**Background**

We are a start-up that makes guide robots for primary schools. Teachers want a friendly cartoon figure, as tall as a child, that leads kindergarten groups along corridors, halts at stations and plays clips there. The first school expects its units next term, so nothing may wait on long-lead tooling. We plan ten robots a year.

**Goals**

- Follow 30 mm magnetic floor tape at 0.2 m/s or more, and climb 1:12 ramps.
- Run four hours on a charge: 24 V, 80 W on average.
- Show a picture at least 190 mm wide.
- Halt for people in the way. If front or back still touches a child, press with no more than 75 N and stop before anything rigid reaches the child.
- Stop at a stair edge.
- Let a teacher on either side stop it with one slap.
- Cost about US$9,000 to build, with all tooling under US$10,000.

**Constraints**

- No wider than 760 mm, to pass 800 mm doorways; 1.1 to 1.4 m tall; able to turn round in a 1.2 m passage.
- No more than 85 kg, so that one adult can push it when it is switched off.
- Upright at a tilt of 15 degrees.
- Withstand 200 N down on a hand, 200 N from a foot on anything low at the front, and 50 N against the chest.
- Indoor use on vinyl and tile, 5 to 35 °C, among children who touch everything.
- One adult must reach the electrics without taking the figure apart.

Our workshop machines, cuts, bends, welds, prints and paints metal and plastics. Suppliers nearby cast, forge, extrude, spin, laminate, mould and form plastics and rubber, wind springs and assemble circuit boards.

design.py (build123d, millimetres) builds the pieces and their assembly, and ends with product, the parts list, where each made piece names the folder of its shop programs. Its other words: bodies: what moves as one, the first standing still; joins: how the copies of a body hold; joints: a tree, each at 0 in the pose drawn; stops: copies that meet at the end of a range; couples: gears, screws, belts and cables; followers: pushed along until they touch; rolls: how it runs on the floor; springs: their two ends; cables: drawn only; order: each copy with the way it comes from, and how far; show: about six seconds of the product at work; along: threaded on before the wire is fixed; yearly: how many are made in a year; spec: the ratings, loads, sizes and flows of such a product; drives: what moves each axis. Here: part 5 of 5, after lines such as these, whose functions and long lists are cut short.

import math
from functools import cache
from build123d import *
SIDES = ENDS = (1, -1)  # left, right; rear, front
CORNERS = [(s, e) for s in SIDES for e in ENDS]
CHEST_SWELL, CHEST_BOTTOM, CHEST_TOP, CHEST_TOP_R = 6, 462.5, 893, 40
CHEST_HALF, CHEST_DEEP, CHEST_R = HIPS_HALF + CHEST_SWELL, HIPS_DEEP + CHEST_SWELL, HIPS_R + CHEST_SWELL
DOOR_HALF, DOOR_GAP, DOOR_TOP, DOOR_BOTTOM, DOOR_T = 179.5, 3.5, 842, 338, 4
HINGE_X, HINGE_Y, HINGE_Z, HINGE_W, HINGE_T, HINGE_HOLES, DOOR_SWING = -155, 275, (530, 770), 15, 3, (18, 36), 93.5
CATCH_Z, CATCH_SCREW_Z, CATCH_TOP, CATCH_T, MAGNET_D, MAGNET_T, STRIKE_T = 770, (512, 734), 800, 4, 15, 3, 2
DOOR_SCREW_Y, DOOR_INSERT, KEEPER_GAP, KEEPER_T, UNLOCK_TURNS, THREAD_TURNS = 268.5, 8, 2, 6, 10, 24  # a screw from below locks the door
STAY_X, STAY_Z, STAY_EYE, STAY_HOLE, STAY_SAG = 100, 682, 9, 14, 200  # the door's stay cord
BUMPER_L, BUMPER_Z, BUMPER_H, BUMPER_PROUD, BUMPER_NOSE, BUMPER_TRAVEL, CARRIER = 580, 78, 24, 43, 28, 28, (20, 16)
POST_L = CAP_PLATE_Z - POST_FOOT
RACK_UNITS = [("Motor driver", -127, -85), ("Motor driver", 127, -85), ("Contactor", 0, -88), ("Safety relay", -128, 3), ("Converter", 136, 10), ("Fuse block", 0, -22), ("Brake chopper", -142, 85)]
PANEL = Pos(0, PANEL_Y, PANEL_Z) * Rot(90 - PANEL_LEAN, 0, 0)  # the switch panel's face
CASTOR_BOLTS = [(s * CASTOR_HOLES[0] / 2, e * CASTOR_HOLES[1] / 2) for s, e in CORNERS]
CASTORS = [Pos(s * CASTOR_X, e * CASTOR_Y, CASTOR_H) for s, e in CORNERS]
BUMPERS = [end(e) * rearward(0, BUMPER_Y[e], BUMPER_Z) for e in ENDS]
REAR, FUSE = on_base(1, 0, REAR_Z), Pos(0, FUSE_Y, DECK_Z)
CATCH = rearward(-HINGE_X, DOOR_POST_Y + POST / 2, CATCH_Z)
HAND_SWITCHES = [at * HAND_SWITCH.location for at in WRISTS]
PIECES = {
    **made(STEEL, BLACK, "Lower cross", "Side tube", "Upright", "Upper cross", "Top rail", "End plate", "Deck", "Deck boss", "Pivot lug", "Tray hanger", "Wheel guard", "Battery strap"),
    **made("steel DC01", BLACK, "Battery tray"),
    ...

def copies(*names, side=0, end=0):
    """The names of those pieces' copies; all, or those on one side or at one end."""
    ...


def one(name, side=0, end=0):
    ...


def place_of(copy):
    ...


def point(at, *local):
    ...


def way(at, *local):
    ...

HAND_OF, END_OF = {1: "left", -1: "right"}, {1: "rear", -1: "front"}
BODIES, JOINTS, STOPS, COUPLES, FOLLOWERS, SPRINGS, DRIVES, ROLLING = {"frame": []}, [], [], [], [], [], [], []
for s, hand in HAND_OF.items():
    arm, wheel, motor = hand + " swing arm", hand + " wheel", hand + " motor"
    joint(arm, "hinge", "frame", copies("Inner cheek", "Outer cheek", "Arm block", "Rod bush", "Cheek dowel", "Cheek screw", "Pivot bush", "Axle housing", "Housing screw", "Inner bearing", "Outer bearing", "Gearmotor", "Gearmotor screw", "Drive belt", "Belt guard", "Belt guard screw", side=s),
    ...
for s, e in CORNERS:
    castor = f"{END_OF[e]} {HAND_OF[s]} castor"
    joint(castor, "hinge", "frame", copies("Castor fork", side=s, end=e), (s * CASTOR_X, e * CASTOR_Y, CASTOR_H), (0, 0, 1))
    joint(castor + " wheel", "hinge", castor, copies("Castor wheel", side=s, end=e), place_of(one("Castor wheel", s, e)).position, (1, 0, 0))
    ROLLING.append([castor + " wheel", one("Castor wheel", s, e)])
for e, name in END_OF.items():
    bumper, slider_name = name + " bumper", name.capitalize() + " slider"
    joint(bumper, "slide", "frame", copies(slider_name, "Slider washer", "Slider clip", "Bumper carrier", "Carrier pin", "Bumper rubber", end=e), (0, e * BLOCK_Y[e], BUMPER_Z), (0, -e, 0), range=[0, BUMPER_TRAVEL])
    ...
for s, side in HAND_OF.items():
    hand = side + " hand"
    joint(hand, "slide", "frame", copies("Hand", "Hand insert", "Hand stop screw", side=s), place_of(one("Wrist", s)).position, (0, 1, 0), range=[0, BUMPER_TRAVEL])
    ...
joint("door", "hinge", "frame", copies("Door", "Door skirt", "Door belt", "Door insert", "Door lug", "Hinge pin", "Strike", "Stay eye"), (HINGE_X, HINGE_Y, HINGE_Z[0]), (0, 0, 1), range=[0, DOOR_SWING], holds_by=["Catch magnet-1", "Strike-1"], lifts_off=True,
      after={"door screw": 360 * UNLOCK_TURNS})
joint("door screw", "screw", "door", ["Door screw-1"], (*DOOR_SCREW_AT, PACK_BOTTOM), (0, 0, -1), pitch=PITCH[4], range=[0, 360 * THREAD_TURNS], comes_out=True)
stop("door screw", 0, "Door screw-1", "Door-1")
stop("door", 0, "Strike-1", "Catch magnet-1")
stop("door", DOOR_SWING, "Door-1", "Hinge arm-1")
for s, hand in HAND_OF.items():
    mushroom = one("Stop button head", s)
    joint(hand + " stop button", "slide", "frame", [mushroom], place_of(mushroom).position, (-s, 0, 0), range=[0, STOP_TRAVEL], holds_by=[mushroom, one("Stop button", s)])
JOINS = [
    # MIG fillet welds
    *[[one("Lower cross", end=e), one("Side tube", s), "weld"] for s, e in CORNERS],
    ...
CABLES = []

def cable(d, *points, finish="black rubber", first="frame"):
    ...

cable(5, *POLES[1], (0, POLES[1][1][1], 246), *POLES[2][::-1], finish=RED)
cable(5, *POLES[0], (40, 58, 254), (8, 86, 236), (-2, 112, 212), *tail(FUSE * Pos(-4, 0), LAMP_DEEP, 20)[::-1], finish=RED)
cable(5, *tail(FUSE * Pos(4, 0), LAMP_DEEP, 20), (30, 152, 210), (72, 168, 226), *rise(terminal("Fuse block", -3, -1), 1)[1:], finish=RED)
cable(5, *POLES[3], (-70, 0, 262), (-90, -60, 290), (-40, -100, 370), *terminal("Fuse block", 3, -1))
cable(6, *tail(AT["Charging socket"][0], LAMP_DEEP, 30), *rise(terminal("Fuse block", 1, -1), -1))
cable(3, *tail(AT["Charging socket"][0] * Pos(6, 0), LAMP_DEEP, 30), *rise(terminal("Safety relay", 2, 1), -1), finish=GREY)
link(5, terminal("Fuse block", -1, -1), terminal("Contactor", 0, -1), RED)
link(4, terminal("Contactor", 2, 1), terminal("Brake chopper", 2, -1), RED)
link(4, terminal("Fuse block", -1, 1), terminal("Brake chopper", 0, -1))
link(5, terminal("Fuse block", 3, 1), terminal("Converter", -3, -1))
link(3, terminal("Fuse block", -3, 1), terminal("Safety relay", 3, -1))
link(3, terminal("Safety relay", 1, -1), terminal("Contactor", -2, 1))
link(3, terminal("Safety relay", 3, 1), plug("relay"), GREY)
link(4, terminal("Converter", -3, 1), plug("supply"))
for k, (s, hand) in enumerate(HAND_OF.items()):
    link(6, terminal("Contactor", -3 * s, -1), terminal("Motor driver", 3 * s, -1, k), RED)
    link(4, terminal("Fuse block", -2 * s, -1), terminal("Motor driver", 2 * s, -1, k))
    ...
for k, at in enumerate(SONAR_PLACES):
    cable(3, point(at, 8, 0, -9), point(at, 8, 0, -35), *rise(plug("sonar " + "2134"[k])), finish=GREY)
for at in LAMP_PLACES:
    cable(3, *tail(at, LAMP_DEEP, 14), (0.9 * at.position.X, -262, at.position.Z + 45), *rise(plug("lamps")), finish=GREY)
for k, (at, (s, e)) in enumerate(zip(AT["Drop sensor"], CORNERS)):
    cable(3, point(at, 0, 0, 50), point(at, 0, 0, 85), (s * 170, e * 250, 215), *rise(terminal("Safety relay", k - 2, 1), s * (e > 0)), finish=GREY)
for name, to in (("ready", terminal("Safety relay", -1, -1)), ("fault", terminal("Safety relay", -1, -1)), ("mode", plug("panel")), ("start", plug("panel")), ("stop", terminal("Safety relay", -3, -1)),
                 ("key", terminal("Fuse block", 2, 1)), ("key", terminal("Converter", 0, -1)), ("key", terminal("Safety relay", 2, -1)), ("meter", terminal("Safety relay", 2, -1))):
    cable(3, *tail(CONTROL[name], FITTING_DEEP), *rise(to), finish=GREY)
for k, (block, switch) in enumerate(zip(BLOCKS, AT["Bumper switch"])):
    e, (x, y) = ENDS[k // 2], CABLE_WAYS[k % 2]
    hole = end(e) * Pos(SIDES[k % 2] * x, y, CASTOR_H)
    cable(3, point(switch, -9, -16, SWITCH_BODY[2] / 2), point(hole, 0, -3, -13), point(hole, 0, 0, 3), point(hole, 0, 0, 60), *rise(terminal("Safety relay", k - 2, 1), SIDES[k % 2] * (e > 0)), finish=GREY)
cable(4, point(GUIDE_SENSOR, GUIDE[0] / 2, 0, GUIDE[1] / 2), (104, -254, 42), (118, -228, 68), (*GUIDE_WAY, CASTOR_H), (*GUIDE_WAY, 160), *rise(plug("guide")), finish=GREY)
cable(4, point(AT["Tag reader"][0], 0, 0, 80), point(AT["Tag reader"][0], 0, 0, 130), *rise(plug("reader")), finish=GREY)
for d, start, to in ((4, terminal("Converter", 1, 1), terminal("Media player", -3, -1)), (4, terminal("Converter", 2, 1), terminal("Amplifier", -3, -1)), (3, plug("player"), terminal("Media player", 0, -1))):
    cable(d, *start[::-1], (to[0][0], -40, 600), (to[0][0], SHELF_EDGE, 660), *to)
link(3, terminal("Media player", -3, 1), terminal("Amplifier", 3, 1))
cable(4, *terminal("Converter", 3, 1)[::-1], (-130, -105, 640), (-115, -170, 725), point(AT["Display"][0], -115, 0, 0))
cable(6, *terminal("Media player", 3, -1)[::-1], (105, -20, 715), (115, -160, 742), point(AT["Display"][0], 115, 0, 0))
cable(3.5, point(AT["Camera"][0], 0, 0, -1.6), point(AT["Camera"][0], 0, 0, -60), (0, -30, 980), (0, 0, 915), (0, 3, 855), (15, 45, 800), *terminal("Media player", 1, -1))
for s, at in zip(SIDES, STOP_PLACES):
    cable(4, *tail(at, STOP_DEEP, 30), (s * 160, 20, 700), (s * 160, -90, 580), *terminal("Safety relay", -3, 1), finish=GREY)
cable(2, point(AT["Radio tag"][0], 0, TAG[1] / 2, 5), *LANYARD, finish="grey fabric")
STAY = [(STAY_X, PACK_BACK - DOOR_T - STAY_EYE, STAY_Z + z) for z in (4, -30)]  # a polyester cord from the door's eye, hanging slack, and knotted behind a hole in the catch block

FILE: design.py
cable(3, *STAY, (STAY_X + 5, 266, STAY_Z - STAY_SAG + 20), (STAY_X + 17, 262, STAY_Z - STAY_SAG), (STAY_X + 29, 258, STAY_Z - STAY_SAG + 20), (STAY_X + 42, 254, STAY_Z - 25),
      *[point(CATCH, x, STAY_Z - CATCH_Z, STAY_HOLE) for x in (-2, -17)], finish="white fabric", first="door")

# ---- Order of assembly
# In service, all fuses, electrical units, board and display come out through the door, and the base cover stays on. With the robot on blocks, the battery tray is lowered
# by its four screws, a bumper comes off by six, and lamps, sonars and sensors are reached under the skirt. A drive module drops out, past the tray and with its spring captive,
# after its rod's screw (from above, through the door) and its pivot pin; belt and wheel are changed on the bench. With an arm unbolted, wrist and hand come out by two screws.

ABOVE, BELOW, BEHIND, FRONT = [0, 0, 1], [0, 0, -1], [0, 1, 0], [0, -1, 0]


def put(*names, come=None, own=(0, 0, 1), travel=40, **where):
    """One step for the copies of a piece that come the same way: "come" in the robot's axes, or "own" in each copy's."""
    steps = []
    for name in names:
        ways = {}
        for copy in copies(name, **where):
            ways.setdefault(tuple(come or way(place_of(copy), *own)), []).append(copy)
        steps += [{"put": group, "from": list(direction), "travel": travel} for direction, group in ways.items()]
    return steps


def together(pieces, come, travel):
    return [{"put": pieces, "from": list(come), "travel": travel}]


def group(name, steps, come, travel):
    return [{"group": name, "steps": steps}, *together(["@" + name], come, travel)]


BACK = (0, 0, -1)  # against a copy's own z


def chassis_steps():
    return [*put("Lower cross", end=1), *put("Side tube", own=(0, 0, 1)), *put("Lower cross", end=-1), *put("End plate", come=BELOW), *put("Pivot lug", come=BEHIND), *put("Upright", "Upper cross", "Top rail", "Deck", "Deck boss"),
            *put("Tray hanger", "Wheel guard", come=BELOW)]


def drive_steps(s):
    k, hand, out, into = SIDES.index(s), HAND_OF[s], [s, 0, 0], [-s, 0, 0]
    cheeks = [group(f"{hand} {name.lower()}", [*put(name, side=s), *together([bush], come, 15)], come, 60) for name, bush, come in zip(("Inner cheek", "Outer cheek"), copies("Pivot bush", side=s), (into, out))]
    axle = [*together([f"Axle-{k + 1}"], out, 40), *together(copies("Outer bearing", "Outer bearing ring", side=s), into, 90)]
    belt = [*put("Motor pulley", side=s), {"put": copies("Drive belt", side=s), "in_place": "wound"}]  # laid round the loose pulley, it goes on with it, and slides into the grooves of the flangeless one
    strut = [*put("Spring rod", side=s), *put("Upper buffer", "Wheel spring", come=BELOW, travel=200, side=s)]
    return group(hand + " drive", [
        *put("Arm block", "Rod bush", side=s), *put("Cheek dowel", travel=20, side=s), *cheeks[0], *put("Axle housing", side=s), *cheeks[1], *put("Cheek screw", "Housing screw", travel=20, side=s),
        *group(hand + " axle", axle, out, 90), *together(copies("Inner bearing", "Inner bearing ring", side=s), into, 20), *put("Axle circlip", come=into, travel=10, side=s),
        *together(copies("Gearmotor", "Gearmotor shaft", side=s), into, 50), *put("Gearmotor screw", "Pulley key", "Axle pulley", travel=80, side=s), *put("Axle pulley screw", travel=15, side=s),
        *group(hand + " belt", belt, out, 80), *put("Motor pulley screw", travel=15, side=s),
        *put("Belt guard", "Belt guard screw", "Wheel spacer", "Wheel key", travel=85, side=s),
        *together(copies("Wheel centre", "Wheel tread", side=s), out, 50), *put("Wheel washer", "Wheel screw", side=s),
        *group(hand + " strut", strut, ABOVE, 50), *put("Lower buffer", "Buffer washer", "Buffer screw", side=s)], BELOW, 260)


def slider_steps(s, e):
    where, name = {"side": s, "end": e}, END_OF[e]
    return group(f"{name} {HAND_OF[s]} slider", [
        *put("Guide block", **where), *put("Slider washer", "Bumper spring", come=BELOW, **where), *put(name.capitalize() + " slider", travel=130, **where), *put("Slider clip", come=BELOW, travel=30, **where),
        *together(copies("Bumper switch", "Bumper switch lever", **where), BELOW, 30), *put("Bumper switch screw", **where)], [0, -e, 0], 30)


def bumper_steps(e):
    return group(END_OF[e] + " bar", [*put("Bumper carrier", end=e), *slider_steps(1, e), *slider_steps(-1, e), *put("Carrier pin", "Bumper rubber", end=e)], BELOW, 60)


def cover_steps():
    panel = [*put("Switch panel"), *put("Ready lamp", "Fault lamp", "Mode selector", "Panel stop button", "Key switch", "Battery meter"), *together(copies("Start button", "Start button cap"), way(PANEL, 0, 0, 1), 40), *put("Panel fitting nut")]
    rear = [*put("Rear plate"), *put("Charging socket", "Rear fitting nut", travel=50)]
    return [*put("Base cover"), *put("Console", come=way(PANEL, 0, 0, 1), travel=60), *put("Panel insert"), *group("switch panel", panel, way(PANEL, 0, 0, 1), 50), *put("Panel screw"),
            *put("Green lamp", "Red lamp", "Lamp nut", travel=50), *put("Sonar holder", "Sonar", own=BACK), *put("Sonar screw"), *group("rear plate", rear, way(REAR, 0, 0, 1), 60), *put("Rear plate screw", "Rear plate nut")]


def frame_steps():
    rack = [*put("Electrical plate"), *put("Unit nut", end=-1), *put("Board standoff", own=BACK), *put(*dict.fromkeys(name for name, *_ in RACK_UNITS)), *put("Unit screw", end=-1), *put("Controller board", "Board screw")]
    shelf = [*put("Shelf"), *put("Unit nut", end=1), *put("Media player", "Amplifier"), *put("Unit screw", end=1)]
    nuts = sorted(copies("Slot nut"), key=lambda copy: place_of(copy).position.Z)
    posts = [*put("Foot plate"), *put("Post", "Door post", "Post foot screw"), *[step for nut in nuts for step in together([nut], ABOVE, POST_L)]]
    cap = [*put("Cap plate"), *put("Neck", "Neck screw", "Pillar", "Pillar screw")]
    display = [*put("Display plate"), *put("Display spacer", "Display", "Display screw")]
    return [*group("posts", posts, ABOVE, 200), *put("Foot plate screw"), *group("electrical plate", rack, ABOVE, 560), *put("Electrical plate screw"), *put("Waist ring", travel=420), *group("shelf", shelf, ABOVE, 330), *put("Shelf screw"),
            *group("display", display, ABOVE, 230), *put("Display plate screw"),
            *put("Left side plate"), *put("Side plate screw", side=1), *put("Crossbar", come=[-1, 0, 0], travel=480), *put("Right side plate", come=[-1, 0, 0]), *put("Side plate screw", side=-1),
            *group("cap plate", cap, ABOVE, 40), *put("Post top screw")]


def inside(name, first, *then, **more):
    """Each copy backs off its seat along its own z by "first", and leaves the shell by the further moves."""
    return [{"put": [copy], "path": [way(place_of(copy), 0, 0, first), *then], **more} for copy in copies(name)]


def torso_steps():
    pack = [*put("Backpack"), *put("Backpack back", come=BEHIND), *put("Backpack tab", own=BACK, travel=20)]
    chest = [*put("Chest", "Chest top"), *put("Chest tab", own=BACK, travel=20), *put("Screen frame", "Screen pane", "Bezel", "Screen frame screw", "Screen frame nut")]
    door = [*put("Door"), *put("Door skirt", come=ABOVE, travel=520), *put("Door insert", "Door belt", "Strike", "Stay eye"), *put("Door lug", come=FRONT), *put("Hinge pin", come=BELOW)]
    door_open = {copy: [-2 * DOOR_HALF, DOOR_HALF, 0] for copy in BODIES["door"]}
    return [*group("chest", chest, ABOVE, 480), *put("Chest screw"), *put("Hinge arm", come=BEHIND), *put("Hinge screw", "Catch block", "Catch screw", "Catch magnet"), *put("Door landing", come=BEHIND), *put("Landing screw"),
            {"group": "door", "steps": door}, {"put": ["@door"], "turn": {"at": [HINGE_X, HINGE_Y, 0], "axis": ABOVE, "angle": 20}, "path": [[0, 0, 9], [0, 80, 0]]},
            *put("Backpack tape", travel=10), *group("backpack", pack, BEHIND, 420),  # its straps are sprung apart, and the tapes' liners are drawn out last
            *put("Stop guard"), *[step for s in SIDES for step in together(copies("Stop button", "Stop button head", side=s), [s, 0, 0], 50)],
            *inside("Stop button nut", 180, [0, 260, 0], aside=door_open), *inside("Stop button contacts", -160, [0, 260, 0], aside=door_open), *put("Door screw", travel=25)]


def arm_steps(s):
    k, arm = SIDES.index(s) + 1, HAND_OF[s].capitalize() + " arm"
    wrist = [*put("Wrist", "Wrist insert", side=s), *together(copies("Hand switch", "Hand switch lever", side=s), way(HAND_SWITCHES[k - 1], 0, 0, 1), 50), *put("Hand switch screw", side=s), *put("Hand spring", travel=120, side=s),
             *group(f"hand {k}", put("Hand", "Hand insert", side=s), FRONT, 90), *put("Hand stop screw", travel=70, side=s)]
    return group(HAND_OF[s] + " arm", [*put(arm), *together([f"Shoulder-{k}"], way(place_of(f"Shoulder-{k}"), -1, 0, 0), 30), *group(f"wrist {k}", wrist, FRONT, 90), *put("Wrist screw", side=s)], [s, 0, 0], 60)


def ear_steps(s):
    k, ear, out = SIDES.index(s), HAND_OF[s].capitalize() + " ear", [s, 0, 0]
    return group(HAND_OF[s] + " ear", [*put(ear), *put("Ear insert", side=s), *put("Speaker", own=BACK, travel=80, side=s), *put("Ear dome", "Ear lamp", "Antenna", side=s)], out, 60)


def head_steps():
    lid = [0, 0, 220]
    return [*put("Head"), *put("Visor", come=FRONT, travel=160), *inside("Camera holder", -300, lid), *inside("Camera", -300, lid), *inside("Camera screw", 300, lid), *put("Rear lid tab", "Front lid tab", own=BACK), *put("Lid insert"),
            *ear_steps(1), *ear_steps(-1), *inside("Ear screw", 200, lid)]


ORDER = [
    {"group": "chassis", "steps": chassis_steps()}, {"put": ["@chassis"]}, *put("Grommet", travel=12), *put("Fuse holder", "Fuse holder nut", travel=50),
    *[step for s, e in CORNERS for step in together(copies("Castor plate", "Castor fork", "Castor wheel", side=s, end=e), BELOW, 40)],
    *[{"put": [bolt], "path": [[0, 0, -22], [math.copysign(8, x), 0, 0], [0, 0, -80]]} for bolt, (x, _) in zip(copies("Castor bolt"), CASTOR_BOLTS * len(CASTORS))], *put("Castor nut", travel=20),
    *group("batteries", [*put("Battery tray"), *put("Tray nut", "Tray pad"), *put("Battery", side=1), *put("Battery", side=-1), *group("strap", put("Battery strap", "Strap pad"), ABOVE, 180), *put("Strap screw")], BELOW, 220), *put("Tray screw"),
    *drive_steps(1), *drive_steps(-1), *put("Pivot shim", come=BELOW), *put("Pivot pin", travel=115), *put("Pivot clip", come=BELOW), *put("Rod cushion", "Spring rod washer", "Spring rod screw"),
    *bumper_steps(1), *bumper_steps(-1), *put("Guide block screw"),
    *put("Sensor bracket", come=BELOW), *put("Bracket screw", "Guide sensor", "Guide sensor screw", "Guide sensor nut"), *put("Tag reader", "Drop sensor", come=BELOW, travel=80), *put("Tag reader nut", "Drop sensor nut", travel=60),
    *group("base cover", cover_steps(), ABOVE, 260), *put("Hips", "Shell washer"), {"put": ["Belt tape-1"], "in_place": "wound"}, *put("Belt", travel=60),
    *frame_steps(), *torso_steps(), *arm_steps(1), *arm_steps(-1), *put("Arm washer", "Arm bolt", "Joint cap", travel=80),
    *put("Neck foam"), *group("head", head_steps(), ABOVE, 40), *put("Head ring", "Head screw", travel=300), *put("Head lid", "Lid screw", "Radio tag"),
]

product = {
    "name": "School guide robot",
    "yearly": 10,
    "pieces": PIECES, "bodies": BODIES, "joins": JOINS, "joints": JOINTS, "stops": STOPS, "couples": COUPLES, "followers": FOLLOWERS, "springs": SPRINGS, "drives": DRIVES,
    "rolls": {"along": FRONT, "wheels": ROLLING},
    "cables": CABLES,
    "order": ORDER,
    "show": [{"light": True, "seconds": 0.2}, {"move": {"roll": 400}, "seconds": 2},
             {"move": {"roll": 420, "front bumper": 20, "left hand": 20, "right hand": 20}, "seconds": 0.2},
             {"move": {"roll": 320, "front bumper": 0, "left hand": 0, "right hand": 0, **{f"{e} {hand} castor": 180 for e in END_OF.values() for hand in HAND_OF.values()}}, "seconds": 0.8},
             {"move": {"roll": 200}, "seconds": 0.8}, {"move": {"door screw": 360 * UNLOCK_TURNS}, "seconds": 0.4}, {"move": {"door": 80}, "seconds": 0.9}, {"move": {"door": 0}, "seconds": 0.7}, {"move": {"door screw": 0}, "seconds": 0.4}],
    "spec": {"grams": 70000,
             "volts": 24, "watts": 80, "run_hours": 4,
             "loads": [{"on": "Hand-1", "newtons": 200, "way": BELOW},  # a child leans on a hand, steps on the front bar's end, or pushes the chest
                       {"on": one("Bumper carrier", end=-1), "newtons": 200, "way": BELOW, "at": point(BUMPERS[1], BUMPER_L / 2 - 10, CARRIER[0] / 2, CARRIER[1] / 2)},
                       {"on": "Chest-1", "newtons": 50, "way": BEHIND, "at": [0, -CHEST_DEEP, CHEST_BOTTOM + 30]}]},
}
